**Background**

Drummers who buy their first own kit, and schools that replace worn hardware, need a single foot pedal for the bass drum. It fastens to the drum's hoop and swings a beater into the drumhead when the player presses a footboard. It is played hard, carried in bags and used on damp stages. We plan 30,000 a year.

We are a percussion hardware firm with a press shop, welding, tube bending, a paint line and assembly benches. Regular suppliers do machining, forging, die-casting, plating, moulding, springs, woodwork and textiles, and we buy standard parts from catalogues.

**Goals**

- Beater swing of at least 50° at the middle rest setting, with no more than 45 mm of toe travel.
- Rest angle adjustable without steps by at least 20° each way.
- Toe force needed to bring the beater slowly to the drumhead adjustable from 30 N or less to 45 N or more, with fingers only.
- Strike point anywhere from 280 to 340 mm above the floor.
- Footboard movable fore and aft by at least 10 mm; a screwdriver is acceptable.
- Five million strokes; cheap wear parts may be replaced.

**Constraints**

- Hoops are 5 to 12 mm thick, of wood or metal. The drumhead lies 33 mm behind the hoop's front edge. Fastening is by hand and must not mark the hoop.
- Beater rods are the trade's 6.35 mm size.
- Beater height and rest angle are set with the ordinary drum key, 5.5 mm square.
- Hard playing puts 300 N on the ball of the foot.
- Floor space at rest is at most 400 mm long and 170 mm wide.
- Mass is at most 2.2 kg.
- Works cost should stay near 18 euros, for a shop price of about 70 euros.

## Design

**What the foot and the drum ask**

The ball of the foot presses about 200 mm ahead of the hinge, and the toe pulls the drive at 295.5 mm. So 300 N on the board becomes 300 × 200 / 295.5 = 203 N in the drive. That load, repeated millions of times, sizes everything from the toe to the axle. The hoop clamp is a separate case: it must hold with what fingers can put on a screw.

I set the axle 183 mm above the floor. The beater leans back 49° at rest and meets the drumhead 9° past upright, a swing of 58°.

**One post instead of two**

Two posts would carry the axle at both ends and bend it less. They also need a second casting, a second machined seat, and alignment of the two seats through a pressed plate. The cost aim decides for one post, on the player's right, with cam and beater overhanging inboard.

The price is bearing load. The two bearings' centres are 26.5 mm apart and the chain pulls 30 mm inboard of the nearer one, which carries 203 × 56.5 / 26.5 = 433 N. The 10 mm journal there sees 203 × 30 = 6.1 Nm, or 62 MPa. Doubled for the sharp shoulder there, that is 124 MPa, and C45 steel stands about 250 in fatigue. Plain bushes would be cheaper, but 0.1 mm of play across that spacing becomes 0.7 mm at a beater 178 mm away. I use two 6900 ball bearings in one straight bore, with circlips as shoulders, so both seats are cut in one pass.

The spring hangs outboard of the post. Its downward pull there relieves both bearings in hard playing, and the 170 mm of floor width leaves room for it.

**Chain, cam and stroke**

A webbing strap would carry 203 N, but 2% of creep over 133 mm loses 2.7 mm of the toe's stroke. A rigid link does not creep, but it also pushes the board down when the beater runs ahead of the foot. A 04C roller chain of 21 pitches does neither, and its standard breaking load of 3.5 kN is 17 times the pull.

The chain runs on a PA6 insert with an eccentric track. Its arm falls from 33 mm at rest to 28.5 mm at the drumhead, so the stroke starts light and the beater gains speed. With the insert unscrewed, the chain runs at a constant 26.5 mm in the wheel's own groove, a second feel for one screw.

Cam and beater holder sit on a 12 mm hexagon of the axle. The hexagon carries the torque; set screws only fix their places. Two equal anchors of 2 mm S420MC forming steel hold the chain's ends, with a 2 mm radius at each ear's root, where I estimate a peak of 272 MPa. Soft DC01 stands 0.9 × 270 = 243 MPa at best in fatigue. S420MC has a tensile strength of at least 480 MPa, and two thirds of that, 320 MPa, lies above the peak. But chrome plating and sheared edges take some of it away, so the margin isn't shown yet.

**Return spring and its two settings**

A zinc rocker with a 20 mm crank lifts a roller, a wire hanger and an extension spring of 1.7 mm wire with 25 coils. The rate is 79,000 × 1.7⁴ / (8 × 10.8³ × 25) = 2.6 N/mm. At the drumhead the spring is stretched 15 mm and pulls 39 N on an 18.6 mm arm. Over the chain's 28.5 mm that is about 25 N at the toe. A further 20 mm of preload raises it to nearly 60 N.

A toothed disc would hold the rest angle positively, but in steps. So the rocker clamps on a smooth sleeve with one drum-key screw. Preload is set by two fluted finger nuts, one on each side of a lug on the post. A sprung wire clicks in the lower nut's flutes and stops it creeping.

**Holding the hoop by hand**

A wing screw straight down on the hoop gives about 600 N for 0.6 Nm at the fingers. I put the screw at the tail of a lever instead, 66 mm behind the pivot, with the nose pressing 30.5 mm ahead of it: 600 × 66 / 30.5 = 1,300 N. The screw's tip bears on the base plate. A 2.5 mm rubber facing protects the hoop's upper side, and a 1 mm one covers the seat below, as bare aluminium under 1,300 N is likely to scuff lacquer. Sunk into the seat, it would thin the aluminium at the shoulder from 5.9 to 4.9 mm. There 1,300 N on an 18 mm arm, over a width of 48 mm, would then cause 122 MPa instead of 84, against a yield point near 160. So the facing lies on top, and the lever's pivot stands 30 mm above the floor to keep the mouth open. The mouth closes from about 13 to 3.6 mm.

**Footboard, heel and plate**

The 400 mm length limit caps the board. I give it 296 mm from hinge to toe, which with heel and clamp makes 347 mm. The deck is 3.5 mm thick on ribs, about 70 cm³ in its skin alone. That is 190 g in aluminium and 460 g in zinc, so the large castings are aluminium A380. The base plate is 2.5 mm S355 with pressed ribs, about 0.7 kg. A second pair of holes lets heel and footboard move 13 mm forward.

**What the volume allows**

At 30,000 a year, dies and progressive tools pay.

- Post, footboard, heel, cam, holder and lever are die-cast, with drafted walls and cored pockets. Only bores with their circlip grooves, threads, hexagons and the lug's slot are cut afterwards.
- The rocker is die-cast in zinc and chromed.
- Plate and anchors are stamped, so each has one thickness.
- Pins and special screws are cold-headed; rod, axle, sleeve and spacer are turned from bar.
- The beater has a hard PA6 head moulded on the rod, an elastomer shot round it, and a die-cut felt.
- Bearings, circlips, chain, drum-key screws, wing screw and small fasteners are bought.

Most exposed steel is plated. The chain and the small set screws are only blackened, and the chain needs oil.

**Putting it together**

1. Circlips, bearings and spacer go into the post, then the axle.
2. The sleeve, carrying the rocker and roller, is pushed home against the outer bearing and locked on a flat, so no stack of tolerances sets the end play.
3. The lower jaw's facing is bonded to the post, clamp lever and pivot pin follow, and the post is screwed to the plate from below.
4. The holder goes on, then the cam with its insert and the pinned chain.
5. The footboard, already hinged to its heel, is joined to the chain and screwed down. The pads are bonded on.
6. Tension screw, nuts, hanger, spring and keeper follow; the beater goes in last.

**Against the brief**

- Swing and toe travel: met, 58° and about 35 mm.
- Rest angle: met, 25° each way without steps.
- Toe force: met by calculation at the middle rest setting, about 19 N, with the spring let up 4 mm, to nearly 60 N. Missed at the ends of the rest range: with 25° more lean the lightest setting is about 36 N, and with 25° less the hardest is about 32 N. Must the range hold at every rest angle? If the buyer says yes, a softer spring for more lean and a stiffer one for less must come with the pedal, to be hooked in by hand. Their wire and coils are still to be worked out, and the model has only the one spring.
- Strike height: met, 280 to 340 mm. A 198 mm rod would miss everything below about 294 mm, where its tail reaches the drumhead at the 49° rest angle. So the rod is 180 mm long: set for 280 mm, its tail swings 62 mm from the axle, and the drumhead is 64 mm away, so they don't meet at any lean. At 340 mm the rod still fills its holder.
- Footboard position: met, 13 mm.
- Five million strokes: to be tested. Near full tension the spring's hooks are above their endurance limit, so the spring is a wear part. Under steady hard playing, anchors of soft steel would have no fatigue margin. S420MC gives them one only before plating and sheared edges are counted. Its folds are to be tried on chromed anchors, and thicker sheet must follow if they crack.
- Hoops: thickness met, with 12.8 mm open at the tightest corner of the jaw. Both jaws are faced with rubber; marking is to be tested, and with it the seat's strength at 1,300 N, which is only calculated.
- Rod and drum key: met, with a 6.5 mm bore and 5.5 mm squares.
- 300 N foot load: chain and axle met by calculation; the anchors and the castings are to be tested.
- Floor space: met, 347 × 150 mm.
- Mass: met, 1.85 kg.
- Cost: not costed, so the 18 euros stay unproven until the suppliers have quoted. The single post, the one-pass bearing bore and the catalogue parts serve it.
- Damp stages and bags: not shown. The blackened chain and set screws can rust once their oil is gone, so they should become nickel-plated and stainless. Knocks in the bag call for a drop test.

Two weak spots remain. The rocker hangs on one screw in zinc and may need retightening. At full tension and most lean the spring turns it with 113 N × 20 mm = 2.3 Nm. If the screw can't hold that after the zinc has crept, the rocker needs a second one. The clamp has little margin: I estimate that plate and lever begin to take a set from 0.7 to 1 Nm on the wings, which a strong hand can reach. Before release the lever must become deeper and the plate stiffer under the screw's tip.

design.py (build123d, millimetres) builds the pieces and their assembly, and ends with product, the parts list, where each made piece names the folder of its shop programs. Its other words: bodies: what moves as one, the first standing still; joins: how the copies of a body hold; joints: a tree, each at 0 in the pose drawn; after: joints that move first; holds_by: the pair that keeps a setting, or hand, or load; flexible: thin and springy; loops: pins that close a linkage; followers: pushed along until they touch; springs: their two ends; order: each copy with the way it comes from, and how far; show: about six seconds of the product at work; comes_out: pulls right out; bends: pressed aside as the other moves; in_place: wound, tied or threaded where it sits; carries: the load of its use; yearly: how many are made in a year; spec: the ratings, loads, sizes and flows of such a product; turn: leaves its place by turning. Part 1 of 2:

FILE: design.py
"""Single-post, chain-drive bass drum pedal. The drum stands toward +y; heights count from the floor."""
from functools import cache
from math import acos, asin, atan2, cos, degrees, radians, sin, sqrt, tan

from build123d import *


DRAFT, CORE_DRAFT, ROOT_R = 1.5, 2.5, 0.8  # outside faces and pockets of the castings
UP = (Align.CENTER, Align.CENTER, Align.MIN)
DOWN = (Align.CENTER, Align.CENTER, Align.MAX)
PRESS, BUSH_PRESS = 0.04, 0.1  # interference of the knurled pins and of the bushes
TAP_DRILL = {3: 2.5, 4: 3.3, 5: 4.2, 6: 5, 8: 6.8}
M5_CLEAR, M5_SINK, M5_RIM, M5_TAPPED, M5_DRILLED = 5.5, 9.2, 0.4, 8.8, 10  # for the ISO 7046 M5 x 10 screws under the plate

# Base plate and pads
PAD_T, PLATE_T = 3, 2.5
DECK = PAD_T + PLATE_T
PLATE_REAR, PLATE_KNEE, PLATE_FRONT = -293, -52, 49
PLATE_W, PLATE_REAR_W, PLATE_R = 119, 75, 10
STEP_Y, STEP_H, STEP_ANGLE, STEP_R = 25, 2, 20, 3
STEP_END = STEP_Y + STEP_H / tan(radians(STEP_ANGLE))
RIB_W, RIB_H, CROSS_RIB_Y = 4, 1.2, -24.5
RIBS = [((0, -219), (0, -92)), ((21, -209), (36, -57)), ((-21, -209), (-36, -57)),
        ((5.5, -75), (28, -39)), ((-5.5, -75), (-28, -39)),  # a land parts each arm of the middle rib's fork from its stem
        ((-49, CROSS_RIB_Y), (49, CROSS_RIB_Y)), ((-49, 1), (-12, 1))]
SPARE_D, SPARE_HOLES = 5, [(-53, -9), (-53, 11)]
PILOT_D, PILOT_HOLES = 4, [(-51, 40), (51, 40)]
PAD_INSET, HEEL_PAD_END, MID_PAD, TOE_PAD = 0.5, -224, (-35, -18), (24, 46)
TREAD_PITCH, TREAD_R, TREAD_H = 6, 1.5, 0.6

# Heel and hinge
HINGE_Y, HINGE_H, HINGE_D, HINGE_L = -268.5, 10.5, 6, 68
HEEL_W, HEEL_H, HEEL_REAR, HEEL_FRONT, HEEL_R, HEEL_GAP = 67, 20, -21.5, 6, 10, 39
HEEL_SCREWS, HEEL_SHIFT = [(-24, -12), (24, -12)], 13  # the heel has two positions
BUSH_D, BUSH_L, BUSH_BORE, BUSH_FLANGE_D, BUSH_FLANGE_T = 8, 6, 6.25, 11, 1  # the flange lies captive between tongue and heel

# Footboard, from the hinge's axis
BOARD_TOP, BOARD_EDGE, BOARD_RIM, BOARD_SKIRT, BOARD_WALL = 14, 11.5, 6.5, 1, 3.5
BOARD_OUTLINE = [(35.5, 7.5, 12), (35.5, 118, 100), (47, 212, 45), (18, 260, 4), (18, 296, 4), (8, 296, 3.5), (8, 291, 0)]
BOARD_HOLLOW = [(32, 11, 8.5), (32, 118, 100), (43.5, 211, 42), (14.5, 259, 7), (14.5, 287.5, 2)]
TONGUE_W, TONGUE_R, KNUCKLE_W = 37, 9.5, 6.5
BALL_Y, RING_R, RING_W, DOT_R, DOT_D, DOT_STEP = 200, 40, 1.6, 30.5, 13, 36
STRIPES, STRIPE_W, RECESS = [(77, 155), (245, 277)], 3.6, 0.6
TOE_Y, TOE_SEAT = 282, -4
BOARD_RIBS, BOARD_RIB_W = (-16, 0, 16), 3  # the side ribs run on as the toe's skirt

# Post
AXLE_Z, POST_OUT, POST_T, POST_W, POST_DRAFT = 183, 59.5, 22.5, 29, 1
POST_IN, POST_MID = POST_OUT - POST_T, POST_OUT - POST_T / 2
BOSS_X, COLUMN_Z, COLUMN_X, COLUMN_W = 27, (71, 149), (41, 56), 20
FOOT_X, FOOT_Z, FOOT_R = -5, 17.5, 12
BRIDGE_Z = 18  # between the clamp's ears
HOOP_Z, HOOP_STOP, STOP_Z, SHELF_END = 14.2, 31, 19.5, (26, 53)  # the hoop lies on a shelf of the foot, its edge against a shoulder
POST_SCREWS = [(52, -9), (10, -8.5), (3, 16.5), (22, 16.5)]
FOOT_POCKETS = [(-1.5, 4.5, -10.5, -4, 8.5), (15.5, 32, -10.5, -4, 8.5), (-1.5, 8, -1.5, 11, 8.5), (12, 32, -1.5, 11, 8.5),
                (35, 46.5, -10.5, 10.5, 10.5), (27.5, 44, 14, 20.5, 27), (44, 56, -3.5, 10.5, 10.5), (8.5, 16.5, 14, 19.5, 8.5),
                *((x, x + 12, 23, 28, 9) for x in (-1.5, 14, 29.5))]
POST_POCKETS = [(9.8, 19, 68, 0, 25, 55.5), (7, 71.5, 108, 0, 40, 52), (7, 112, 148.5, 0, 40, 52), (11, 152, 168, 3.5, POST_IN, 55.5)]
SPRING_X, LUG_Z, LUG_T, LUG_W = 72.5, 38.5, 8, 16.5
BEARING_BORE, BEARING_D, BEARING_W, BEARING_RING = 10, 22, 6, 13.8  # bearing 6900
SEAT_D, SEAT_STOCK, SEAT_LEAD = 21.99, 0.3, 1.2  # one M7 bore right through seats both bearings
# Circlips DIN 472 22 x 1 are the shoulders. Their play in the grooves leaves the spacer 0.2 to spare, so the balls are never nipped
CLIP_D, CLIP_T, CLIP_GROOVE = 23, 1, 1.1
CLIP_GROOVES = (BOSS_X + BEARING_W, POST_OUT - BEARING_W - CLIP_GROOVE)

# Axle, sleeve, rocker and spring
HUB_D = 23
HEX, HEX_PLAY, HEX_ANGLE = 12, 0.05, 11  # the hexagon that drives cam and holder
AXLE_X, STUB_D, STUB_X, COLLAR_D, COLLAR_L = (-9.5, 90.5), 8, 81, 11.8, 0.5
SLEEVE_X, SLEEVE_D, SPACER_D = (POST_OUT, 82), 16, 13
ROCKER_BORE = 14  # the sleeve is necked down in the rocker, which keeps the zinc ring thick
FLAT_X, FLAT_W, FLAT_R = 76.5, 6, 4.1  # the sleeve is pushed home against the bearing and locked on this flat
ROCKER_X, ROCKER_T, ARM_T, ROCKER_W, ROCKER_TOP, ROCKER_PAD, CRANK = 61, 11, 6.5, 24, 13.5, 1.8, 20
ROCKER_TAPPED, ROCKER_SCREW_L = 12, 12
WASHER_D, WASHER_BORE, WASHER_T = 10, 5.3, 1  # ISO 7089 M5, between the roller screw's shoulder and the zinc
ROLLER_X, ROLLER_D, ROLLER_L, GROOVE_D, ROLLER_BORE, ROLLER_SEAT = ROCKER_X + ARM_T + WASHER_T + 0.15, 12.6, 8.5, 11, 7.25, 6.2
JOURNAL_D, JOURNAL_L, SCREW_HEAD_D, SCREW_HEAD_H, SLOT_W, SLOT_H = 7, 6.5, 8.2, 2.2, 1, 1.1
ROLLER_THREAD = WASHER_T + ARM_T - 0.3
HANGER_WIRE, HANGER_R, HOOK_R, HANGER_SAG, HOOK_DROP = 2.5, 7.65, 2.75, 0.9, 18
SPRING_WIRE, SPRING_D, SPRING_COILS, SPRING_FREE = 1.7, 12.5, 25, 63
TENSION_Z, TENSION_L, EYE_L, EYE_W, FLATS, EYE_D, EYE_Z = 22, 60, 13, 6.5, 3.8, 2.6, 77
LUG_SLOT = (4, 5.4)  # keys the tension screw by its flats
SPRING_Z = (EYE_Z + 0.2, AXLE_Z - CRANK - HOOK_DROP - HOOK_R + (HANGER_WIRE + SPRING_WIRE) / 2)
NUT_D, NUT_H, NUT_BOSS, FLUTES, FLUTE_R, FLUTE_DEPTH, NUT_PITCH = 20.5, 6.5, 0.8, 26, 0.9, 0.3, 0.8
KEEPER_WIRE, KEEPER_HOLE, KEEPER_END, KEEPER_FREE = 1.6, 2, 5, 1.5  # bent further than it sits, it presses into the lower nut's flutes
KEEPER_Y, KEEPER_DEPTH = NUT_D / 2 - FLUTE_DEPTH + KEEPER_WIRE / 2, LUG_W / 2 - KEEPER_END + 0.8

# Cam, holder and beater: y runs along the rod, x toward the felt
REST, SWING = 49, 58  # the rod leans back by REST, and after SWING meets the drumhead, 33 beyond the hoop's edge
CAM_W, CAM_R, CAM_FLOOR, CAM_GROOVE, CAM_FLAT, CAM_BACK, CAM_END = 15, 32.5, 23.5, 11.8, 25, 3.5, -77
INSERT_WAY, RUN_OUT, CAM_WEB, SPOKE_STEP = -43, 11, 8, 30  # at RUN_OUT the chain leaves the groove's curve for its anchor
INSERT_OUTLINE = [(CAM_R, -76), (36.5, -70), (38, -54), (40, -35), (42, -17), (41.5, -4), (39, 14), (38, 30), (CAM_R, 41)]
# The chain's centre line on the insert is eccentric: its arm falls from 33 at rest to 28.5 at the drumhead, so the beater speeds up
TRACK_OFFSET, TRACK_WAY, TRACK_R, TRACK_W, INSERT_SCREW_R = 5, -85, 28.5, 8.4, 28.3
HOLDER_W, HOLDER_BLOCK, KEY_Y, HOLDER_SCREW_L = 14, (3, 27, 9, 35), 22, 16
HUB_TAPPED, ANCHOR_DEPTHS, INSERT_DEPTHS, KEY_DEPTHS = 8.5, (10, 11.1), (6.4, 7.3), (17.3, 18.8)  # tapped and drilled
ROD_D, ROD_BORE, ROD_MOUTH, ROD_OFFSET, ROD_L, ROD_END, ROD_KNURL = 6.35, 6.5, 8.6, 19.3, 180, 10, 36  # 1/4 inch beater rod
HEAD_Y, HEAD_R, FACE_R, FACE_Z, FACE_T, NECK_Z = 178, 23.5, 17, -22.5, 3.8, -13.5
FELT_D, FELT_T, FELT_SEAT, HEAD_RIM = 36, 11, 6, 11
SPOOL_R, HEAD_WALL, HEAD_HUB, WINDOW_PITCH, WINDOW_W = 16.8, 3, 10.5, 7.2, 4.8  # the hard head under the elastomer

# Chain 04C (ANSI 25) and its anchors
PITCH, LINKS, LINK_H, LINK_T, INNER_W, CHAIN_W, CHAIN_PIN, CHAIN_BUSH = 6.35, 21, 6, 0.8, 4.8, 7.9, 2.3, 3.3
ANCHOR_T, ANCHOR_W, ANCHOR_R, ANCHOR_BASE, ANCHOR_H, ANCHOR_PIN, ANCHOR_X = 2, 14.4, 1, (-6, 4.5), 10, (13.5, 6.4), 9.5
EAR_ROOT_R = 2  # each ear runs out of the base in a radius
JOGGLE_X, JOGGLE_ANGLE, EYE_R, PIN_GRIP = ANCHOR_BASE[1] + EAR_ROOT_R, 45, 3.2, INNER_W + 0.2 + 2 * ANCHOR_T  # the ears close in on the chain's end link
JOGGLE = (ANCHOR_W - PIN_GRIP) / 2
ANCHOR_HOLE, PIN_HOLE, PIN_HEAD, PIN_TAIL = 4.3, 2.4, (2, 1.2), (1.7, 0.8)
UNWINDING = range(5, 12)  # the pins that bend as the chain leaves the cam

# Hoop clamp, from the lever's pivot
LEVER_X, PIVOT_Y, PIVOT_Z, PIVOT_D, PIVOT_BORE, PIVOT_L, EAR_R, LEVER_TILT = 10, 17, 30, 5, 5.2, 30, 7, 5
PIVOT_DEPTH, PUNCH_D, PUNCH_DEPTH = PIVOT_L + 3, 3, 22  # a punch drives the pin out from the far side
LEVER_W, TAIL_Y, TAIL_TOP, TAIL_UNDER, LEVER_TOP, LEVER_UNDER = 20, -66, -5.5, -13.5, 4.5, -5
NOSE_W, NOSE_Y, NOSE_TOP = 35, (8.5, 36.5), 10
LEVER_BELLY, SOLE = -8, -4.2  # under the pivot and under the nose
LEVER_UNDERSIDE = [(-80, TAIL_UNDER), (-37, TAIL_UNDER, 5), (-30, LEVER_UNDER, 6), (-4, LEVER_BELLY, 20), (6, LEVER_BELLY, 5), (12, SOLE, 3), (45, SOLE)]
# A thin, crowned rubber facing on the nose. The mouth runs from 13.2 to 3.6; 0.6 Nm on the wings presses a hoop with 1300 N
JAW_BACK, JAW_Y, JAW_T, JAW_R, STUD_D, STUD_X, STUD_H = 25, 30.5, 2.5, 18, 4, 5, 2.5
HOOP_FACING_T, HOOP_FACING = 1, [(-4.4, 32, 1), (41.5, 32, 1), (27.2, 50, 1), (-4.4, 50, 1)]  # covers the flat of the shelf under the hoop
WING_L, WING_PITCH, WING_SPAN, WING_TURN = 30, 1.25, 36, -45


def polar(r, angle):
    return Vector(r * cos(radians(angle)), r * sin(radians(angle)))


def heading(v):
    return degrees(atan2(v.Y, v.X))


def across(x, y, z, turn=0):
    """A place whose z runs along the axle."""
    return Plane.YZ.offset(x).location * Pos(y, z) * Rot(0, 0, turn)


def mirrored(half, about="y"):
    """An outline from its half on one side of the y or the x axis."""
    return [*half, *((-x, y, *r) if about == "y" else (x, -y, *r) for x, y, *r in reversed(half))]


def outline(corners):
    """A face through the corners (x, y) or (x, y, radius)."""
    with BuildSketch(mode=Mode.PRIVATE) as shape:
        points = [c[:2] for c in corners]
        area = sum(a[0] * b[1] - b[0] * a[1] for a, b in zip(points, points[1:] + points[:1]))
        Polygon(*(points if area > 0 else points[::-1]), align=None)
        for x, y, *radius in corners:
            if any(radius):
                fillet(shape.vertices().sort_by_distance((x, y))[0], radius[0])
    return shape.sketch


def window(x0, x1, y0, y1, r=0):
    return outline([(x0, y0, r), (x1, y0, r), (x1, y1, r), (x0, y1, r)])


def disc(d, *places):
    with BuildSketch(mode=Mode.PRIVATE) as shape, Locations(*places or [(0, 0)]):
        Circle(d / 2)
    return shape.sketch


def drafted(shape, start, end, angle=DRAFT):
    """The sketch extruded along z from start to end, its sides leaning in by angle."""
    neutral = Plane((0, 0, start), z_dir=(0, 0, end - start))
    prisms = [Solid.extrude(Pos(Z=start) * face, (0, 0, end - start)) for face in shape.faces()]
    return Part([p.draft(p.faces() - p.faces().filter_by(Plane.XY), neutral, angle) for p in prisms])


def pocket(shape, start, end, plane=Plane.XY, angle=CORE_DRAFT, root=0):
    """Cuts a drafted pocket, with the radius root round its floor."""
    for core in drafted(shape, start, end, angle).solids():
        floor = core.edges().filter_by_position(Axis.Z, end - 0.01, end + 0.01).filter_by(lambda e: e.bounding_box().size.Z < 0.01)
        add(plane * (core.fillet(root, floor) if root else core), mode=Mode.SUBTRACT)


def drill(at, along, d, depth, drilled=0):
    """A hole with its drill point; a tapped one of size d goes on to `drilled` at the tap drill's size."""
    r, end = (TAP_DRILL[d] / 2, drilled) if drilled else (d / 2, depth)
    steps = [(d / 2, depth), (r, depth)] if drilled else []
    section = outline([(0, -1), (d / 2, -1), *steps, (r, end), (0, end + 0.6 * r)])
    add(Plane(at, z_dir=along) * Solid.revolve(Plane.XZ * section.face(), 360, Axis.Z), mode=Mode.SUBTRACT)


def turned(profile):
    """A solid of revolution about z from its corners (r, z) or (r, z, radius)."""
    with BuildPart(mode=Mode.PRIVATE) as part:
        with BuildSketch(Plane.XZ):
            add(outline(profile))
        revolve(axis=Axis.Z)
    return part.part


def bent_wire(d, start, along, toward, moves):
    """Wire fed from start; each move is (feed, turn about the wire, bend angle, bend radius[, preload angle])."""
    here, path = Plane(start, x_dir=along, z_dir=Vector(along).cross(Vector(toward))).location, []
    for feed, turn, angle, r, *_ in moves:
        if feed:
            path.append(here * Edge.make_line((0, 0), (feed, 0)))
        here = here * Pos(feed, 0) * Rot(turn, 0, 0)
        if angle:
            path.append(here * Edge.make_circle(r, Plane((0, r, 0), x_dir=(0, -1, 0)), 0, angle))
            here = here * Pos(0, r) * Rot(0, 0, angle) * Pos(0, -r)
    with BuildPart() as wire:
        with BuildSketch(Plane(start, z_dir=along)):
            Circle(d / 2)
        sweep(path=Wire(path))
    return wire.part


# ---------------------------------------------------------------- base
PLATE_OUTLINE = mirrored([(PLATE_REAR_W / 2, PLATE_REAR, PLATE_R), (PLATE_W / 2, PLATE_KNEE, 40), (PLATE_W / 2, PLATE_FRONT, PLATE_R)])
HEEL_HOLES = [(x, HINGE_Y + y + shift) for shift in (0, HEEL_SHIFT) for x, y in HEEL_SCREWS]


@cache
def make_base_plate():
    with BuildPart() as plate:
        with BuildSketch(Plane.YZ.offset(-PLATE_W)):
            with BuildLine(Plane.XY.shift_origin((0, PLATE_T / 2))):
                FilletPolyline((PLATE_REAR, 0), (STEP_Y, 0), (STEP_END, STEP_H), (PLATE_FRONT, STEP_H), radius=STEP_R + PLATE_T / 2)
                offset(amount=PLATE_T / 2)
            make_face()
        extrude(amount=2 * PLATE_W, dir=(1, 0, 0))
        extrude(outline(PLATE_OUTLINE), 10, both=True, mode=Mode.INTERSECT)
        with BuildSketch(mode=Mode.PRIVATE) as ribs:
            for a, b in RIBS:
                SlotCenterPoint((Vector(a) + Vector(b)) / 2, b, RIB_W)
        add(drafted(ribs.sketch, -RIB_H, 0, -45))
        pocket(ribs.sketch, PLATE_T - RIB_H, PLATE_T, angle=-45)
        for d, places in ((SPARE_D, SPARE_HOLES), (PILOT_D, PILOT_HOLES)):
            with Locations(*places):
                Hole(d / 2)
        with Locations(*(Pos(x, y) * Rot(180, 0, 0) for x, y in POST_SCREWS + HEEL_HOLES)):
            CounterSinkHole(M5_CLEAR / 2, M5_SINK / 2, counter_sink_angle=90)
    return plate.part


def tread(y0, y1):
    """The sections of the grooves across a pad's underside."""
    count = int((y1 - y0) / TREAD_PITCH) - 1
    with BuildSketch(mode=Mode.PRIVATE) as grooves:
        with Locations(((y0 + y1) / 2, TREAD_H - TREAD_R)), GridLocations(TREAD_PITCH, 0, count, 1):
            Circle(TREAD_R)
    return grooves.sketch


def make_heel_pad():
    with BuildPart() as pad:
        with BuildSketch():
            offset(outline(PLATE_OUTLINE), -PAD_INSET)
            add(window(-PLATE_W, PLATE_W, PLATE_REAR, HEEL_PAD_END), mode=Mode.INTERSECT)
            for x, y in HEEL_SCREWS:  # the way to the heel's screws
                with Locations((x, HINGE_Y + y + HEEL_SHIFT / 2)):
                    SlotCenterToCenter(HEEL_SHIFT, 12, rotation=90, mode=Mode.SUBTRACT)
        extrude(amount=PAD_T)
        extrude(Plane.YZ * tread(PLATE_REAR, HEEL_PAD_END), PLATE_W, both=True, mode=Mode.SUBTRACT)
    return pad.part


def strip_pad(y0, y1, top):
    with BuildPart() as pad:
        with BuildSketch(Plane.YZ):
            add(outline([(y1, 0), (y0, 0), *top]))
            add(tread(y0, y1), mode=Mode.SUBTRACT)
        extrude(amount=PLATE_W / 2 - 2 * PAD_INSET, both=True)
    return pad.part


def make_mid_pad():
    y0, y1 = MID_PAD
    rib = [(CROSS_RIB_Y + x, z) for x, z in mirrored([(-RIB_W / 2 - RIB_H, PAD_T), (-RIB_W / 2, PAD_T - RIB_H)])]
    return strip_pad(y0, y1, [(y0, PAD_T), *rib, (y1, PAD_T)])


def make_toe_pad():
    y0, y1 = TOE_PAD
    lag = PLATE_T / 2 * tan(radians(STEP_ANGLE / 2))
    return strip_pad(y0, y1, [(y0, PAD_T), (STEP_Y + lag, PAD_T, STEP_R + PLATE_T), (STEP_END + lag, PAD_T + STEP_H, STEP_R), (y1, PAD_T + STEP_H)])


# ---------------------------------------------------------------- heel and footboard
def heel_casting():
    with BuildPart() as heel:
        add(drafted(outline(mirrored([(HEEL_W / 2, HEEL_REAR, HEEL_R), (HEEL_W / 2, HEEL_FRONT, 4)])), 0, HEEL_H))
        chamfer(heel.edges().group_by(Axis.Z)[-1], 3)
        nose = outline([(-15, HEEL_H), (HEEL_FRONT, HEEL_H, 8.5), (HEEL_FRONT, 5), (15, 5), (15, 30), (-15, 30)])
        extrude(Plane.YZ * nose, HEEL_W, both=True, mode=Mode.SUBTRACT)
        pocket(window(-HEEL_GAP / 2, HEEL_GAP / 2, -TONGUE_R - 0.5, 15, 1), 0, HEEL_H, angle=-DRAFT)
        pocket(window(-19.5, 19.5, -18.5, -13, 2), 0, HEEL_H - 4, root=ROOT_R)  # cored from below
        for side in (-1, 1):
            pocket(window(side * 23, side * 29.5, -7, 3, 2), 0, HINGE_H + 4, root=ROOT_R)
        pocket(disc(4, *HEEL_SCREWS), 0, HEEL_H - 4, angle=2)
    return heel.part


def make_heel():
    with BuildPart() as heel:
        add(heel_casting())
        drill((HEEL_W / 2, 0, HINGE_H), (-1, 0, 0), HINGE_D, HEEL_W)
        for x, y in HEEL_SCREWS:
            drill((x, y, 0), (0, 0, 1), 5, M5_TAPPED, M5_DRILLED)
    return heel.part

def footboard_casting():
    plan = outline(mirrored(BOARD_OUTLINE))
    with BuildPart() as board:
        add(drafted(plan, BOARD_EDGE, BOARD_SKIRT))
        add(drafted(plan, BOARD_EDGE, BOARD_TOP, 48))
        extrude(Plane.YZ * outline([(0, 0), (0, BOARD_RIM), (255, BOARD_RIM), (274, 0)]), 60, both=True, mode=Mode.SUBTRACT)
        # hollow and ribbed underneath
        hollow, boss = outline(mirrored(BOARD_HOLLOW)), window(-4.4, 4.4, TOE_Y - 6.5, TOE_Y + 6.5, 1.8)
        ribs = Sketch() + [window(x - BOARD_RIB_W / 2, x + BOARD_RIB_W / 2, 9, TOE_Y - 4, 1.2) for x in BOARD_RIBS]
        with BuildSketch(mode=Mode.PRIVATE) as bays:
            add(hollow - ribs - boss - window(-4.4, 4.4, TOE_Y, 290))
            fillet([bay.vertices().sort_by(Axis.Y)[-1] for bay in bays.faces() if abs(bay.center().X) > BOARD_RIBS[-1]], 2)
        pocket(bays.sketch, BOARD_RIM, BOARD_TOP - BOARD_WALL, root=ROOT_R)
        pocket(hollow + window(-9, 9, TOE_Y - 5, 300), BOARD_RIM, 0, angle=-CORE_DRAFT)
        add(drafted(ribs, BOARD_RIM, BOARD_SKIRT, CORE_DRAFT))
        add(drafted(boss, BOARD_RIM, TOE_SEAT, 2))
        for mouth, floor in ((TOE_SEAT, TOE_SEAT + 9), (BOARD_TOP, BOARD_TOP - 8)):
            pocket(disc(3.2, (0, TOE_Y)), mouth, floor)
        add(tongue())
        with BuildSketch(mode=Mode.PRIVATE) as marks:
            with Locations((0, BALL_Y)), PolarLocations(DOT_R, 5, -90 - 2 * DOT_STEP, 5 * DOT_STEP):
                Circle(DOT_D / 2)
            for y0, y1 in STRIPES:
                add(window(-STRIPE_W / 2, STRIPE_W / 2, y0, y1, 1.2))
        pocket(marks.sketch, BOARD_TOP, BOARD_TOP - RECESS, angle=20)
        ring = [(RING_R + x, z) for x, z in mirrored([(RING_W / 2 - 0.2, BOARD_TOP - RECESS), (RING_W / 2, BOARD_TOP)])]
        add(Pos(0, BALL_Y) * turned(ring), mode=Mode.SUBTRACT)
    return board.part

def tongue():
    """The footboard's rear end: two knuckles under a round hood."""
    gap, top, belly = TONGUE_W / 2 - KNUCKLE_W, polar(TONGUE_R, 104), polar(TONGUE_R, -40)
    with BuildPart(mode=Mode.PRIVATE) as part:
        with BuildSketch(Plane.YZ):
            Circle(TONGUE_R)
            add(outline([(top.X, top.Y), (8.5, BOARD_EDGE + 0.2), (14, BOARD_EDGE + 0.2), (14, BOARD_SKIRT + 2), (belly.X, belly.Y)]))
        extrude(amount=TONGUE_W, both=True)
        add(drafted(window(-TONGUE_W / 2, TONGUE_W / 2, -20, 20), BOARD_TOP, -BOARD_TOP, 1), mode=Mode.INTERSECT)
        with BuildPart(mode=Mode.SUBTRACT):
            add(drafted(window(-gap, gap, -10, 20), BOARD_RIM, -BOARD_TOP, -CORE_DRAFT))
            extrude(Plane.YZ * outline([(-7.3, -BOARD_TOP), (-6.3, BOARD_RIM, 6), (25, BOARD_RIM), (25, -BOARD_TOP)]), TONGUE_W, both=True, mode=Mode.INTERSECT)
    return part.part


def make_footboard():
    with BuildPart() as board:
        add(footboard_casting())
        drill((TONGUE_W / 2, 0, 0), (-1, 0, 0), BUSH_D, TONGUE_W)
        drill((0, TOE_Y, TOE_SEAT), (0, 0, 1), 4, BOARD_TOP - TOE_SEAT)
    return board.part


def make_bush():
    r = (BUSH_D + BUSH_PRESS) / 2
    return turned([(BUSH_BORE / 2, BUSH_FLANGE_T), (BUSH_FLANGE_D / 2, BUSH_FLANGE_T), (BUSH_FLANGE_D / 2, 0), (r, 0), (r, 0.4 - BUSH_L), (r - 0.3, -BUSH_L), (BUSH_BORE / 2, -BUSH_L)])


def pin_profile(d, length, edge=0.5):
    return [(0, 0), (d / 2 - edge, 0), (d / 2, edge), (d / 2, length - edge), (d / 2 - edge, length), (0, length)]


def make_hinge_pin():
    return turned(pin_profile(HINGE_D + PRESS, HINGE_L))


# ---------------------------------------------------------------- post
def ear_gap():
    half = LEVER_W / 2 + 0.3
    return drafted(window(LEVER_X - half, LEVER_X + half, PIVOT_Y - EAR_R - 0.3, HOOP_STOP + 4), BRIDGE_Z, 230, -POST_DRAFT)


def shelf():
    """The clamp's lower jaw and the shoulder behind it, as long as the foot."""
    end = SHELF_END[1]
    side = outline([(PIVOT_Y, 0), (end, 0), (end, HOOP_Z, 2), (HOOP_STOP, HOOP_Z, 0.8), (HOOP_STOP, STOP_Z, 1.5), (PIVOT_Y, STOP_Z)])
    return Plane.YZ * drafted(side, POST_MID, FOOT_X, POST_DRAFT)


def under_post():
    """What the plate takes up, with 0.3 to spare over its raised front."""
    top = DECK + STEP_H + 0.3
    side = outline([(-60, DECK), (STEP_Y - 1.5, DECK), (STEP_END - 1, top), (100, top), (100, -40), (-60, -40)])
    return Solid.extrude(Plane.YZ.offset(-60) * side.face(), (200, 0, 0))


def seat_core(mouth):
    """One of the two core pins of the bearings' bore, with the lead-in."""
    inward, r = (BOSS_X + POST_OUT) / 2 - mouth, SEAT_D / 2 - SEAT_STOCK
    pin = turned([(0, 0), (r + 0.7, 0), (r, SEAT_LEAD), (r - 0.5, abs(inward)), (0, abs(inward))])
    return Plane((mouth, 0, AXLE_Z), z_dir=(inward, 0, 0)) * pin


def post_casting():
    half, side_on = POST_W / 2, Plane.YZ
    with BuildPart() as post:
        with BuildSketch(mode=Mode.PRIVATE) as blocks:
            add(window(-half, half, -10, COLUMN_Z[0], 4))
            add(outline(mirrored([(half, COLUMN_Z[1], 4), (half, AXLE_Z)])))
            add(disc(POST_W, (0, AXLE_Z)))
        for x in (POST_IN, POST_OUT):
            add(side_on * drafted(blocks.sketch, POST_MID, x, POST_DRAFT))
        for k in (0, -1):
            face = post.faces().group_by(Axis.X)[-1].sort_by(Axis.Z)[k]
            chamfer(face.edges(), 2, 3, reference=face)
        fillet(post.edges().group_by(Axis.X)[0], 3)
        add(side_on * drafted(disc(POST_W - 0.4, (0, AXLE_Z)), POST_MID, BOSS_X, POST_DRAFT))
        with BuildSketch(Plane.XY.offset(COLUMN_Z[0] - 4)):
            add(outline(mirrored([(COLUMN_X[0], COLUMN_W / 2 - 0.2), (POST_MID, COLUMN_W / 2), (50.5, COLUMN_W / 2 - 0.1), (COLUMN_X[1], 7)], "x")))
        extrude(amount=COLUMN_Z[1] - COLUMN_Z[0] + 8)
        with BuildPart():  # the foot
            add(side_on * drafted(window(0.2 - half, half - 0.2, 0, FOOT_Z + FOOT_R + 4), POST_MID, FOOT_X, POST_DRAFT))
            instep = outline([(FOOT_X - 1, FOOT_Z - 0.5), (POST_IN + 0.2, FOOT_Z + 0.3, FOOT_R), (POST_IN + 0.2, 50), (FOOT_X - 1, 50)])
            extrude(Plane.XZ * instep, POST_W, both=True, mode=Mode.SUBTRACT)
        with BuildSketch(mode=Mode.PRIVATE) as ears, Locations((PIVOT_Y, PIVOT_Z / 2)):
            SlotCenterToCenter(PIVOT_Z, 2 * EAR_R, rotation=90)
        add(side_on * drafted(ears.sketch, POST_MID, FOOT_X, POST_DRAFT))
        with BuildPart() as lug:
            add(side_on * drafted(window(-LUG_W / 2, LUG_W / 2, LUG_Z - LUG_T / 2, LUG_Z + LUG_T / 2), POST_OUT, SPRING_X + 8.5, POST_DRAFT))
            fillet(lug.edges().group_by(Axis.X)[-1].filter_by(Axis.Z), 7.5)
        with BuildPart():
            add(shelf())
            corner = [(SHELF_END[0], SHELF_END[1]), (POST_MID, PIVOT_Y + EAR_R + 1), (POST_MID, SHELF_END[1])]
            extrude(outline(corner), 2 * STOP_Z, both=True, mode=Mode.SUBTRACT)
        add([under_post(), ear_gap()], mode=Mode.SUBTRACT)
        # pockets from below and from the inboard side
        for *place, depth in FOOT_POCKETS:
            pocket(window(*place, 2.3), DECK, DECK + depth, root=ROOT_R)
        pocket(disc(3.8, *POST_SCREWS), DECK, DECK + M5_DRILLED - 1)
        for out, z0, z1, rise, mouth, floor in POST_POCKETS:
            for side in (-1, 1):
                corners = [(1.2, z0), (out, z0), (out, z1 + rise), (1.2, z1)]
                pocket(outline([(side * y, z, 2.4) for y, z in corners]), mouth, floor, side_on, root=ROOT_R)
        add(seat_core(BOSS_X) + seat_core(POST_OUT), mode=Mode.SUBTRACT)
    return post.part


def make_post():
    with BuildPart() as post:
        add(post_casting())
        with Locations(across(BOSS_X, 0, AXLE_Z)):
            Cylinder(SEAT_D / 2, POST_OUT - BOSS_X, align=UP, mode=Mode.SUBTRACT)
        with Locations(*(across(x, 0, AXLE_Z) for x in CLIP_GROOVES)):
            Cylinder(CLIP_D / 2, CLIP_GROOVE, align=UP, mode=Mode.SUBTRACT)
        for x, y in POST_SCREWS:
            drill((x, y, DECK), (0, 0, 1), 5, M5_TAPPED, M5_DRILLED)
        drill((FOOT_X, PIVOT_Y, PIVOT_Z), (1, 0, 0), PIVOT_D, PIVOT_DEPTH)
        drill((POST_MID, PIVOT_Y, PIVOT_Z), (-1, 0, 0), PUNCH_D, PUNCH_DEPTH)
        with Locations((SPRING_X, 0, LUG_Z)):
            Box(*LUG_SLOT, LUG_T, mode=Mode.SUBTRACT)
        for side in (-1, 1):
            drill((SPRING_X, side * LUG_W / 2, LUG_Z), (0, -side, 0), KEEPER_HOLE, KEEPER_DEPTH)
    return post.part


# ---------------------------------------------------------------- axle and return spring
JOURNAL, SLIP_D = BEARING_BORE - 0.02, ROCKER_BORE - 0.08
AXLE_PROFILE = [(COLLAR_D / 2, BOSS_X - COLLAR_L), (COLLAR_D / 2, BOSS_X), (JOURNAL / 2, BOSS_X), (JOURNAL / 2, STUB_X - 0.5), (JOURNAL / 2 - 0.5, STUB_X),
                (STUB_D / 2, STUB_X), (STUB_D / 2, AXLE_X[1] - 0.7), (STUB_D / 2 - 0.7, AXLE_X[1])]
SLEEVE_L, SPACER_L = SLEEVE_X[1] - SLEEVE_X[0], POST_OUT - BOSS_X - 2 * BEARING_W
NECK_L = ROCKER_X + ROCKER_T + 0.2 - SLEEVE_X[0]


def make_axle():
    with BuildPart() as axle:
        with BuildSketch(Plane.XY.offset(AXLE_X[0])):
            RegularPolygon(HEX / 2, 6, major_radius=False)
        extrude(amount=BOSS_X - COLLAR_L - AXLE_X[0])
        add(turned([(0, BOSS_X - COLLAR_L), *AXLE_PROFILE, (0, AXLE_X[1])]))
        with Locations((0, FLAT_R, FLAT_X)):
            Box(JOURNAL, JOURNAL, FLAT_W, align=(Align.CENTER, Align.MIN, Align.CENTER), mode=Mode.SUBTRACT)
    return axle.part


def make_sleeve():
    with BuildPart() as sleeve:
        neck, r = SLIP_D / 2, SLEEVE_D / 2
        add(turned([(0, 0), (neck - 0.3, 0), (neck, 0.3), (neck, NECK_L), (r - 0.5, NECK_L), (r, NECK_L + 0.5), (r, SLEEVE_L - 0.7), (r - 0.7, SLEEVE_L), (0, SLEEVE_L)]))
        Hole(BEARING_BORE / 2)
        drill((0, r, FLAT_X - SLEEVE_X[0]), (0, -1, 0), 4, r)
    return sleeve.part


def tube(outside, bore, length):
    with BuildPart() as part:
        Cylinder(outside / 2, length, align=UP)
        Hole(bore / 2)
    return part.part


def make_spacer():
    return tube(SPACER_D, BEARING_BORE + 0.2, SPACER_L)


def rocker_casting():
    half = ROCKER_W / 2
    with BuildPart() as rocker:
        add(drafted(outline(mirrored([(5.5, -CRANK - 5.5, 3), (half, -9, 25), (half, 9.5, 2), (7, ROCKER_TOP, 2)])), 0, ROCKER_T))
        fillet(rocker.edges().group_by(Axis.Z)[-1], 1)
        step = outline([(-CRANK - 10, ARM_T), (-10.5, ARM_T, 1), (-9.5, ROCKER_T), (-9.5, 15), (-CRANK - 10, 15)])
        extrude(Plane.YZ * step, ROCKER_W, both=True, mode=Mode.SUBTRACT)
        add(Plane.ZX * drafted(disc(ROCKER_T - 1, (ROCKER_T / 2, 0)), ROCKER_TOP - 1, ROCKER_TOP + ROCKER_PAD, 5))
        pocket(disc(ROCKER_BORE - 0.5), ROCKER_T, 0, angle=2)
        pocket(disc(4.5, (ROCKER_T / 2, 0)), ROCKER_TOP + ROCKER_PAD, ROCKER_BORE / 2 + 1.2, Plane.ZX)
    return rocker.part


def make_rocker():
    with BuildPart() as rocker:
        add(rocker_casting())
        Hole(ROCKER_BORE / 2)
        drill((0, ROCKER_TOP + ROCKER_PAD, ROCKER_T / 2), (0, -1, 0), 6, ROCKER_TAPPED)
        drill((0, -CRANK, ARM_T), (0, 0, -1), 5, ARM_T)
    return rocker.part


def make_roller():
    r, groove = ROLLER_D / 2, HANGER_WIRE / 2 + 0.2
    with BuildPart() as roller:
        recess = SCREW_HEAD_D / 2 + 0.2
        add(turned([(ROLLER_BORE / 2, 0), (r, 0, 0.5), (r, ROLLER_L, 1), (recess + 0.1, ROLLER_L), (recess, ROLLER_SEAT), (ROLLER_BORE / 2, ROLLER_SEAT)]))
        with Locations((0, 0, SPRING_X - ROLLER_X)):
            Torus(GROOVE_D / 2 + groove, groove, mode=Mode.SUBTRACT)
    return roller.part


def roller_screw_profile(thread=5):
    top, tip = JOURNAL_L + SCREW_HEAD_H, -ROLLER_THREAD
    return [(0, tip), (thread / 2 - 0.3, tip), (thread / 2, tip + 0.4), (thread / 2, 0), (JOURNAL_D / 2, 0), (JOURNAL_D / 2, JOURNAL_L),
            (SCREW_HEAD_D / 2, JOURNAL_L), (SCREW_HEAD_D / 2, top - 0.3), (SCREW_HEAD_D / 2 - 0.3, top), (0, top)]


def make_roller_screw():
    with BuildPart() as screw:
        add(turned(roller_screw_profile()))
        with Locations((0, 0, JOURNAL_L + SCREW_HEAD_H)):
            Box(SCREW_HEAD_D + 1, SLOT_W, SLOT_H, align=DOWN, mode=Mode.SUBTRACT)
    return screw.part


def hanger_path():
    lean, rear_lean, rear_leg = degrees(asin((HANGER_R - HOOK_R) / (HOOK_DROP - HANGER_SAG))), 5, 12
    along = polar(1, 90 + rear_lean)
    start = Vector(0, -HANGER_SAG) + polar(HANGER_R, 180 + rear_lean) - along * rear_leg
    moves = [(rear_leg, 0, 90 + rear_lean, HANGER_R), (0, 0, 90 + lean, HANGER_R), ((HOOK_DROP - HANGER_SAG) * cos(radians(lean)), 0, 188, HOOK_R), (7.5, 0, 0, 0)]
    return HANGER_WIRE, start, along, polar(1, rear_lean), moves


def make_hanger():
    return bent_wire(*hanger_path())


def make_spring():
    return tube(SPRING_D, SPRING_D - 2 * SPRING_WIRE, SPRING_Z[1] - SPRING_Z[0])


def tension_screw_profile(thread=5):
    neck, r = TENSION_L - EYE_L, EYE_W / 2
    return [(0, 0), (thread / 2 - 0.4, 0), (thread / 2, 0.5), (thread / 2, neck - 0.2), (2.5, neck), (r, neck + 3), (r, TENSION_L - 1.5), (r - 0.5, TENSION_L - 0.5), (r - 1.5, TENSION_L), (0, TENSION_L)]


def make_tension_screw():
    with BuildPart() as screw:
        add(turned(tension_screw_profile()))
        Box(FLATS, 2 * EYE_W, TENSION_L, align=UP, mode=Mode.INTERSECT)
        with Locations(Pos(Z=EYE_Z - TENSION_Z) * Rot(0, 90, 0)):
            Hole(EYE_D / 2)
    return screw.part


def make_tension_nut():
    top = NUT_BOSS + NUT_H
    with BuildPart() as nut:
        r = NUT_D / 2
        add(turned([(2.7, 0), (6, 0), (6.2, top - 2.5), (8, top - 2.5), (8.2, NUT_BOSS), (r, NUT_BOSS), (r - 0.15, top, 1), (2.7, top)]))  # cored
        with BuildSketch(mode=Mode.PRIVATE) as flutes, PolarLocations(r + FLUTE_R - FLUTE_DEPTH, FLUTES, 90):
            Circle(FLUTE_R)
        pocket(flutes.sketch, 0, top, angle=-0.5)
        add(make_hex_nut(), mode=Mode.SUBTRACT)
    return nut.part


def keeper_path():
    r, slant = 2, 47
    end, leg, knee = KEEPER_Y - KEEPER_END - r, 21, 10
    moves = [(end, 0, 90, r), (leg, -90, slant, r), (knee, 90, 90, r, KEEPER_FREE), (2 * (KEEPER_Y - r), 0, 90, r, KEEPER_FREE),
             (knee, -90, slant, r), (leg, 90, 90, r), (end, 0, 0, 0)]
    return KEEPER_WIRE, Vector(0, -KEEPER_END, 0), Vector(0, -1, 0), Vector(0, 0, -1), moves


def make_keeper():
    return bent_wire(*keeper_path())


# ---------------------------------------------------------------- cam, holder and beater
def cored(shape, width):
    """A hole that both halves of the die form."""
    for side in (-1, 1):
        pocket(shape, 0, side * width, angle=-CORE_DRAFT)


def finish_hub():
    """The broached hexagon and the set screw's hole."""
    with BuildSketch(mode=Mode.PRIVATE) as hexagon:
        RegularPolygon((HEX + HEX_PLAY) / 2, 6, major_radius=False, rotation=HEX_ANGLE)
    extrude(hexagon.sketch, CAM_W, both=True, mode=Mode.SUBTRACT)
    drill(polar(HUB_D / 2, 90 + HEX_ANGLE), polar(1, HEX_ANGLE - 90), 5, HUB_TAPPED)


def groove_section(play=0.0):
    """The cam's groove, or with play the insert's tongue, as (r, z) from the floor outward."""
    return [(CAM_FLOOR, CAM_GROOVE / 2 - 0.4 - play), (CAM_R, CAM_GROOVE / 2 - play)]


def groove():
    """The wheel's groove for the insert or the bare chain."""
    with BuildPart(mode=Mode.PRIVATE) as room:
        add(turned(mirrored([*groove_section(), (60, CAM_GROOVE / 2 + 1.7)], "x")))
        extrude(Rot(0, 0, RUN_OUT) * outline([(-8, -60), (60, -60), (60, 25), (CAM_FLOOR, 25), (CAM_FLOOR, 0), (0, 0)]), CAM_W, both=True, mode=Mode.INTERSECT)
    return room.part


def cam_casting():
    end = polar(50, CAM_END)
    with BuildPart() as cam:
        with BuildSketch(mode=Mode.PRIVATE) as sector:
            Circle(CAM_R)
            add(outline([(CAM_BACK, CAM_FLAT), (CAM_BACK, 0), (0, -5), (end.X, end.Y), (50, end.Y), (50, CAM_FLAT)]), mode=Mode.INTERSECT)
            Circle(HUB_D / 2)
        for side in (-1, 1):
            add(drafted(sector.sketch, 0, side * CAM_W / 2))
        add(drafted(disc(HUB_D - 0.5), -CAM_W / 2, AXLE_X[0]))
        cored(disc(HEX - 1), CAM_W)
        # three windows between spokes, and a web for the anchor's screw
        with BuildSketch(mode=Mode.PRIVATE) as windows, PolarLocations(0, 3, INSERT_WAY - SPOKE_STEP / 2, 3 * SPOKE_STEP):
            add(outline(mirrored([(HUB_D / 2 + 1, -1, 0.9), (CAM_FLOOR - 3, -2.7, 1.8)], "x")))
        cored(windows.sketch, CAM_W)
        with BuildSketch(mode=Mode.PRIVATE) as web:
            add(outline([(6.5, 4), (9, 4), (19, 8.5), (16, CAM_FLAT - 3), (6.5, CAM_FLAT - 3)]))
            Circle(HUB_D / 2, mode=Mode.SUBTRACT)
            fillet(web.vertices(), 1.5)
        for side in (-1, 1):
            pocket(web.sketch, side * CAM_W / 2, side * CAM_WEB / 2, root=ROOT_R)
        add(groove(), mode=Mode.SUBTRACT)
    return cam.part

def make_cam():
    with BuildPart() as cam:
        add(cam_casting())
        finish_hub()
        drill((ANCHOR_X, CAM_FLAT, 0), (0, -1, 0), 4, *ANCHOR_DEPTHS)
        drill(polar(CAM_FLOOR, INSERT_WAY), polar(-1, INSERT_WAY), 3, *INSERT_DEPTHS)
    return cam.part


def track():
    """The room that the chain runs in."""
    seat = TRACK_R - LINK_H / 2
    return Pos(polar(TRACK_OFFSET, TRACK_WAY)) * turned(mirrored([(seat, TRACK_W / 2), (47, TRACK_W / 2 + 0.9)], "x"))


def make_cam_insert():
    points, outward = [polar(*p) for p in INSERT_OUTLINE], Rot(0, 0, INSERT_WAY)
    with BuildPart() as insert:
        with BuildSketch():
            with BuildLine():
                Spline(*points)
                Polyline(points[-1], (0, 0), points[0])
            make_face()
        extrude(amount=CAM_W, both=True)
        add(turned(mirrored([*groove_section(0.2), (CAM_R, CAM_W / 2), (45, CAM_W / 2 - 0.4)], "x")), mode=Mode.INTERSECT)
        add(track(), mode=Mode.SUBTRACT)
        # the tongue ends where the chain leaves it, is cored from below and takes a screw
        past_tongue = Rot(0, 0, RUN_OUT) * window(0, 40, 0, 40)
        extrude(past_tongue & disc(2 * CAM_R), CAM_W, both=True, mode=Mode.SUBTRACT)
        with BuildPart(mode=Mode.SUBTRACT):
            add(outward * (Plane.YZ * drafted(window(-10.5, -4.5, -3.4, 3.4, 1), 15, 35, 1)))
            extrude(disc(2 * TRACK_R - LINK_H - 5, polar(TRACK_OFFSET, TRACK_WAY)), CAM_W, both=True, mode=Mode.INTERSECT)
        with Locations(Plane(polar(INSERT_SCREW_R, INSERT_WAY), z_dir=polar(1, INSERT_WAY))):
            add(turned([(0, -9), (1.8, -9), (1.7, -1.66), (3.36, 0), (3.4, 2), (0, 2)]), mode=Mode.SUBTRACT)
    return insert.part

def holder_cores():
    """The core pins of the rod's bore and of the key screw's hole."""
    x0, x1, y0, y1 = HOLDER_BLOCK
    return [Plane.XZ * drafted(disc(ROD_BORE - 0.5, (ROD_OFFSET, 0)), -y1, -y0, 1.5), Plane.YZ * drafted(disc(4.4, (KEY_Y, 0)), x0 - 1, ROD_OFFSET - 5.5, 2)]


def holder_casting():
    x0, x1, y0, y1 = HOLDER_BLOCK
    with BuildPart() as holder:
        with BuildSketch(mode=Mode.PRIVATE) as side_view:
            add(outline([(x0, 0), (9, 0), (12.5, y0, 2), (x1, y0, 1.5), (x1, y1, 1.5), (x0 + 1.5, y1, 2.5), (x0, y1 - 7)]))
            Circle(HUB_D / 2)
        for side in (-1, 1):
            add(drafted(side_view.sketch, 0, side * HOLDER_W / 2))
        chamfer(holder.edges().group_by(Axis.Z)[-1] + holder.edges().group_by(Axis.Z)[0], 0.6)
        cored(disc(HEX - 1), HOLDER_W)
        for y in (KEY_Y - 7.5, KEY_Y + 7.5):  # cored from the cam's side
            pocket(window(x0 + 3.5, 13.5, y - 2.7, y + 2.7, 1.5), -HOLDER_W / 2, HOLDER_W / 2 - 3.5, root=ROOT_R)
        add(holder_cores(), mode=Mode.SUBTRACT)
    return holder.part


def make_holder():
    x0, x1, y0, y1 = HOLDER_BLOCK
    with BuildPart() as holder:
        add(holder_casting())
        finish_hub()
        with Locations(Plane((ROD_OFFSET, y1, 0), z_dir=(0, 1, 0))):
            CounterSinkHole(ROD_BORE / 2, ROD_MOUTH / 2, y1 - y0 + 1, 90)
        drill((x0, KEY_Y, 0), (1, 0, 0), 6, *KEY_DEPTHS)
    return holder.part


def make_rod():
    return turned(pin_profile(ROD_D, ROD_L))


def rod_in_head():
    return Pos(0, ROD_END - HEAD_Y) * Rot(-90, 0, 0) * make_rod()


def head_body():
    """The beater's barrel and domed face; the felt lies toward +z."""
    shoulder = FACE_Z + 3
    with BuildPart(mode=Mode.PRIVATE) as body:
        with BuildSketch(Plane.XZ) as section:
            with BuildLine():
                barrel = ThreePointArc((FACE_R, NECK_Z), (HEAD_R, 0), (FELT_D / 2 + 1.5, HEAD_RIM))
                Polyline(barrel @ 1, (0, HEAD_RIM), (0, FACE_Z))
                dome = TangentArc((0, FACE_Z), (FACE_R - 0.3, shoulder), tangent=(1, 0))
                Line(dome @ 1, barrel @ 0)
            make_face()
            fillet(section.vertices().sort_by_distance((FACE_R, shoulder))[0], 2.5)
        revolve(axis=Axis.Z)
    return body.part


@cache
def make_head():
    """The hard first shot on the rod: striking face and felt's floor, joined by ribs and a hub."""
    back, floor = FACE_Z + FACE_T, FELT_SEAT - HEAD_WALL
    with BuildPart() as head:
        add(head_body())
        spool = [(0, FACE_Z - 1), (HEAD_R, FACE_Z - 1), (HEAD_R, back), (SPOOL_R - 2, back), (SPOOL_R - 2, NECK_Z), (SPOOL_R, NECK_Z + 5), (SPOOL_R, FELT_SEAT), (0, FELT_SEAT)]
        add(turned(spool), mode=Mode.INTERSECT)
        with BuildPart(mode=Mode.SUBTRACT):
            with BuildSketch(mode=Mode.PRIVATE) as windows, Locations((0, (back + floor + 0.4) / 2)), GridLocations(WINDOW_PITCH, 0, 4, 1):
                RectangleRounded(WINDOW_W, floor - back - 0.4, 1)
            for side in (-1, 1):
                add(Plane.YZ * drafted(windows.sketch, 0, side * SPOOL_R, -0.6))
            Cylinder(HEAD_HUB / 2, 2 * HEAD_R, rotation=(90, 0, 0), mode=Mode.SUBTRACT)
        add(rod_in_head(), mode=Mode.SUBTRACT)
    return head.part


def make_core():
    """The damping elastomer, shot second: it fills the head between its ribs and wraps it as the barrel."""
    with BuildPart() as core:
        add(head_body())
        split(bisect_by=Plane.XY.offset(FACE_Z + FACE_T))
        add([make_head(), rod_in_head()], mode=Mode.SUBTRACT)
        pocket(disc(FELT_D), FELT_SEAT, HEAD_R, angle=-1)
    return core.part


def make_felt():
    with BuildPart() as felt:
        Cylinder(FELT_D / 2, FELT_T, align=UP)
    return felt.part


# ---------------------------------------------------------------- chain
EAR_FOOT, EAR_END = ANCHOR_PIN[1] - EYE_R, ANCHOR_PIN[0] + EYE_R
ANCHOR_EAR = [(ANCHOR_BASE[0], 0), (ANCHOR_BASE[1], 0), (ANCHOR_BASE[1], EAR_FOOT, EAR_ROOT_R), (EAR_END, EAR_FOOT, EYE_R - 0.2),
              (EAR_END, EAR_FOOT + 2 * EYE_R - 0.3, EYE_R - 0.2), (ANCHOR_BASE[1], ANCHOR_H), (ANCHOR_BASE[0], ANCHOR_H, 4)]


def make_anchor():
    with BuildPart() as anchor:
        inner, middle, fold_end = ANCHOR_W / 2 - ANCHOR_T, (ANCHOR_W - ANCHOR_T) / 2, ANCHOR_BASE[1] + EAR_ROOT_R / 2
        section = mirrored([(ANCHOR_W / 2, 0, ANCHOR_R + ANCHOR_T), (ANCHOR_W / 2, ANCHOR_H), (inner, ANCHOR_H), (inner, ANCHOR_T, ANCHOR_R)])
        extrude(Plane.YZ.offset(ANCHOR_BASE[0]) * outline(section), fold_end - ANCHOR_BASE[0], dir=(1, 0, 0))
        with BuildSketch():
            with BuildLine():
                FilletPolyline((ANCHOR_BASE[1], middle), (JOGGLE_X, middle), (JOGGLE_X + JOGGLE / tan(radians(JOGGLE_ANGLE)), middle - JOGGLE),
                               (EAR_END, middle - JOGGLE), radius=ANCHOR_R + ANCHOR_T / 2)
                offset(amount=ANCHOR_T / 2)
            make_face()
            mirror(about=Plane.XZ)
            add(window(fold_end, EAR_END + 1, -ANCHOR_W, ANCHOR_W), mode=Mode.INTERSECT)
        extrude(amount=ANCHOR_H)
        extrude(Plane.XZ * outline(ANCHOR_EAR), ANCHOR_W, both=True, mode=Mode.INTERSECT)
        Hole(ANCHOR_HOLE / 2)
        with Locations(Plane.XZ * Pos(*ANCHOR_PIN)):
            Hole(PIN_HOLE / 2)
    return anchor.part


def chain_pin_profile(riveted=True):
    """The pin that holds the chain in an anchor; its tail is upset after fitting."""
    r, (head, high), (rim, low) = CHAIN_PIN / 2, PIN_HEAD, PIN_TAIL
    tail = [(0, -low), (rim, -low), (rim, 0), (r, 0)] if riveted else [(0, -low * rim**2 / r**2), (r, -low * rim**2 / r**2)]
    return [*tail, (r, PIN_GRIP), (head, PIN_GRIP), (head, PIN_GRIP + high / 2), (r, PIN_GRIP + high), (0, PIN_GRIP + high)]


def make_chain_pin():
    return turned(chain_pin_profile())


def link_plates(inside):
    with BuildSketch(Plane.XY.offset(inside), mode=Mode.PRIVATE) as plate:
        with Locations((0, 0), (PITCH, 0)):
            Circle(LINK_H / 2 - 0.15)
        with Locations((PITCH / 2, 0)):
            Rectangle(PITCH, 4)
    extrude(plate.sketch, LINK_T)
    mirror(about=Plane.XY)


def make_inner_link():
    with BuildPart() as link:
        link_plates(INNER_W / 2 - LINK_T)
        with Locations((0, 0), (PITCH, 0)):
            Cylinder(CHAIN_BUSH / 2, INNER_W)
            Hole(CHAIN_PIN / 2 + 0.03)
    return link.part


def make_outer_link():
    with BuildPart() as link:
        link_plates(INNER_W / 2 + 0.05)
        with Locations((0, 0), (PITCH, 0)):
            Cylinder(CHAIN_PIN / 2, CHAIN_W)
    return link.part


def taut_chain(swing):
    """The chain's pins as (y, z), the links' headings and the footboard's tilt, with the beater swung forward."""
    axle, lean, tilt = Vector(0, AXLE_Z), REST - swing, 19 - swing / 8
    first = axle + Vector(ANCHOR_X + ANCHOR_PIN[0], CAM_FLAT + ANCHOR_PIN[1]).rotate(Axis.Z, lean)
    centre = axle + polar(TRACK_OFFSET, lean + TRACK_WAY)
    arm = Vector(TOE_Y + ANCHOR_PIN[0], TOE_SEAT - ANCHOR_T + ANCHOR_PIN[1])
    for _ in range(12):
        toe, pins, ways = Vector(HINGE_Y, DECK + HINGE_H) + arm.rotate(Axis.Z, tilt), [first], []
        for k in range(LINKS):
            far = (centre - pins[-1]).length
            reach = max(PITCH, sqrt(max(far**2 - TRACK_R**2, 0)))
            wrap = heading(centre - pins[-1]) % 360 - 360 + degrees(acos((far**2 + reach**2 - TRACK_R**2) / (2 * far * reach)))
            ways.append(max(wrap, heading(toe - pins[-1])) if k <= UNWINDING[-1] else ways[-1])
            pins.append(pins[-1] + polar(PITCH, ways[-1]))
        tilt += degrees((pins[-1].Y - toe.Y) / arm.length)
    return pins, ways, tilt


# ---------------------------------------------------------------- hoop clamp
def nose_plan():
    return outline(mirrored([(NOSE_W / 2, NOSE_Y[0], 2), (NOSE_W / 2, NOSE_Y[1], 15)]))


def jaw_studs(high):
    return drafted(disc(STUD_D, (-STUD_X, JAW_Y), (STUD_X, JAW_Y)), SOLE, SOLE + high, CORE_DRAFT)
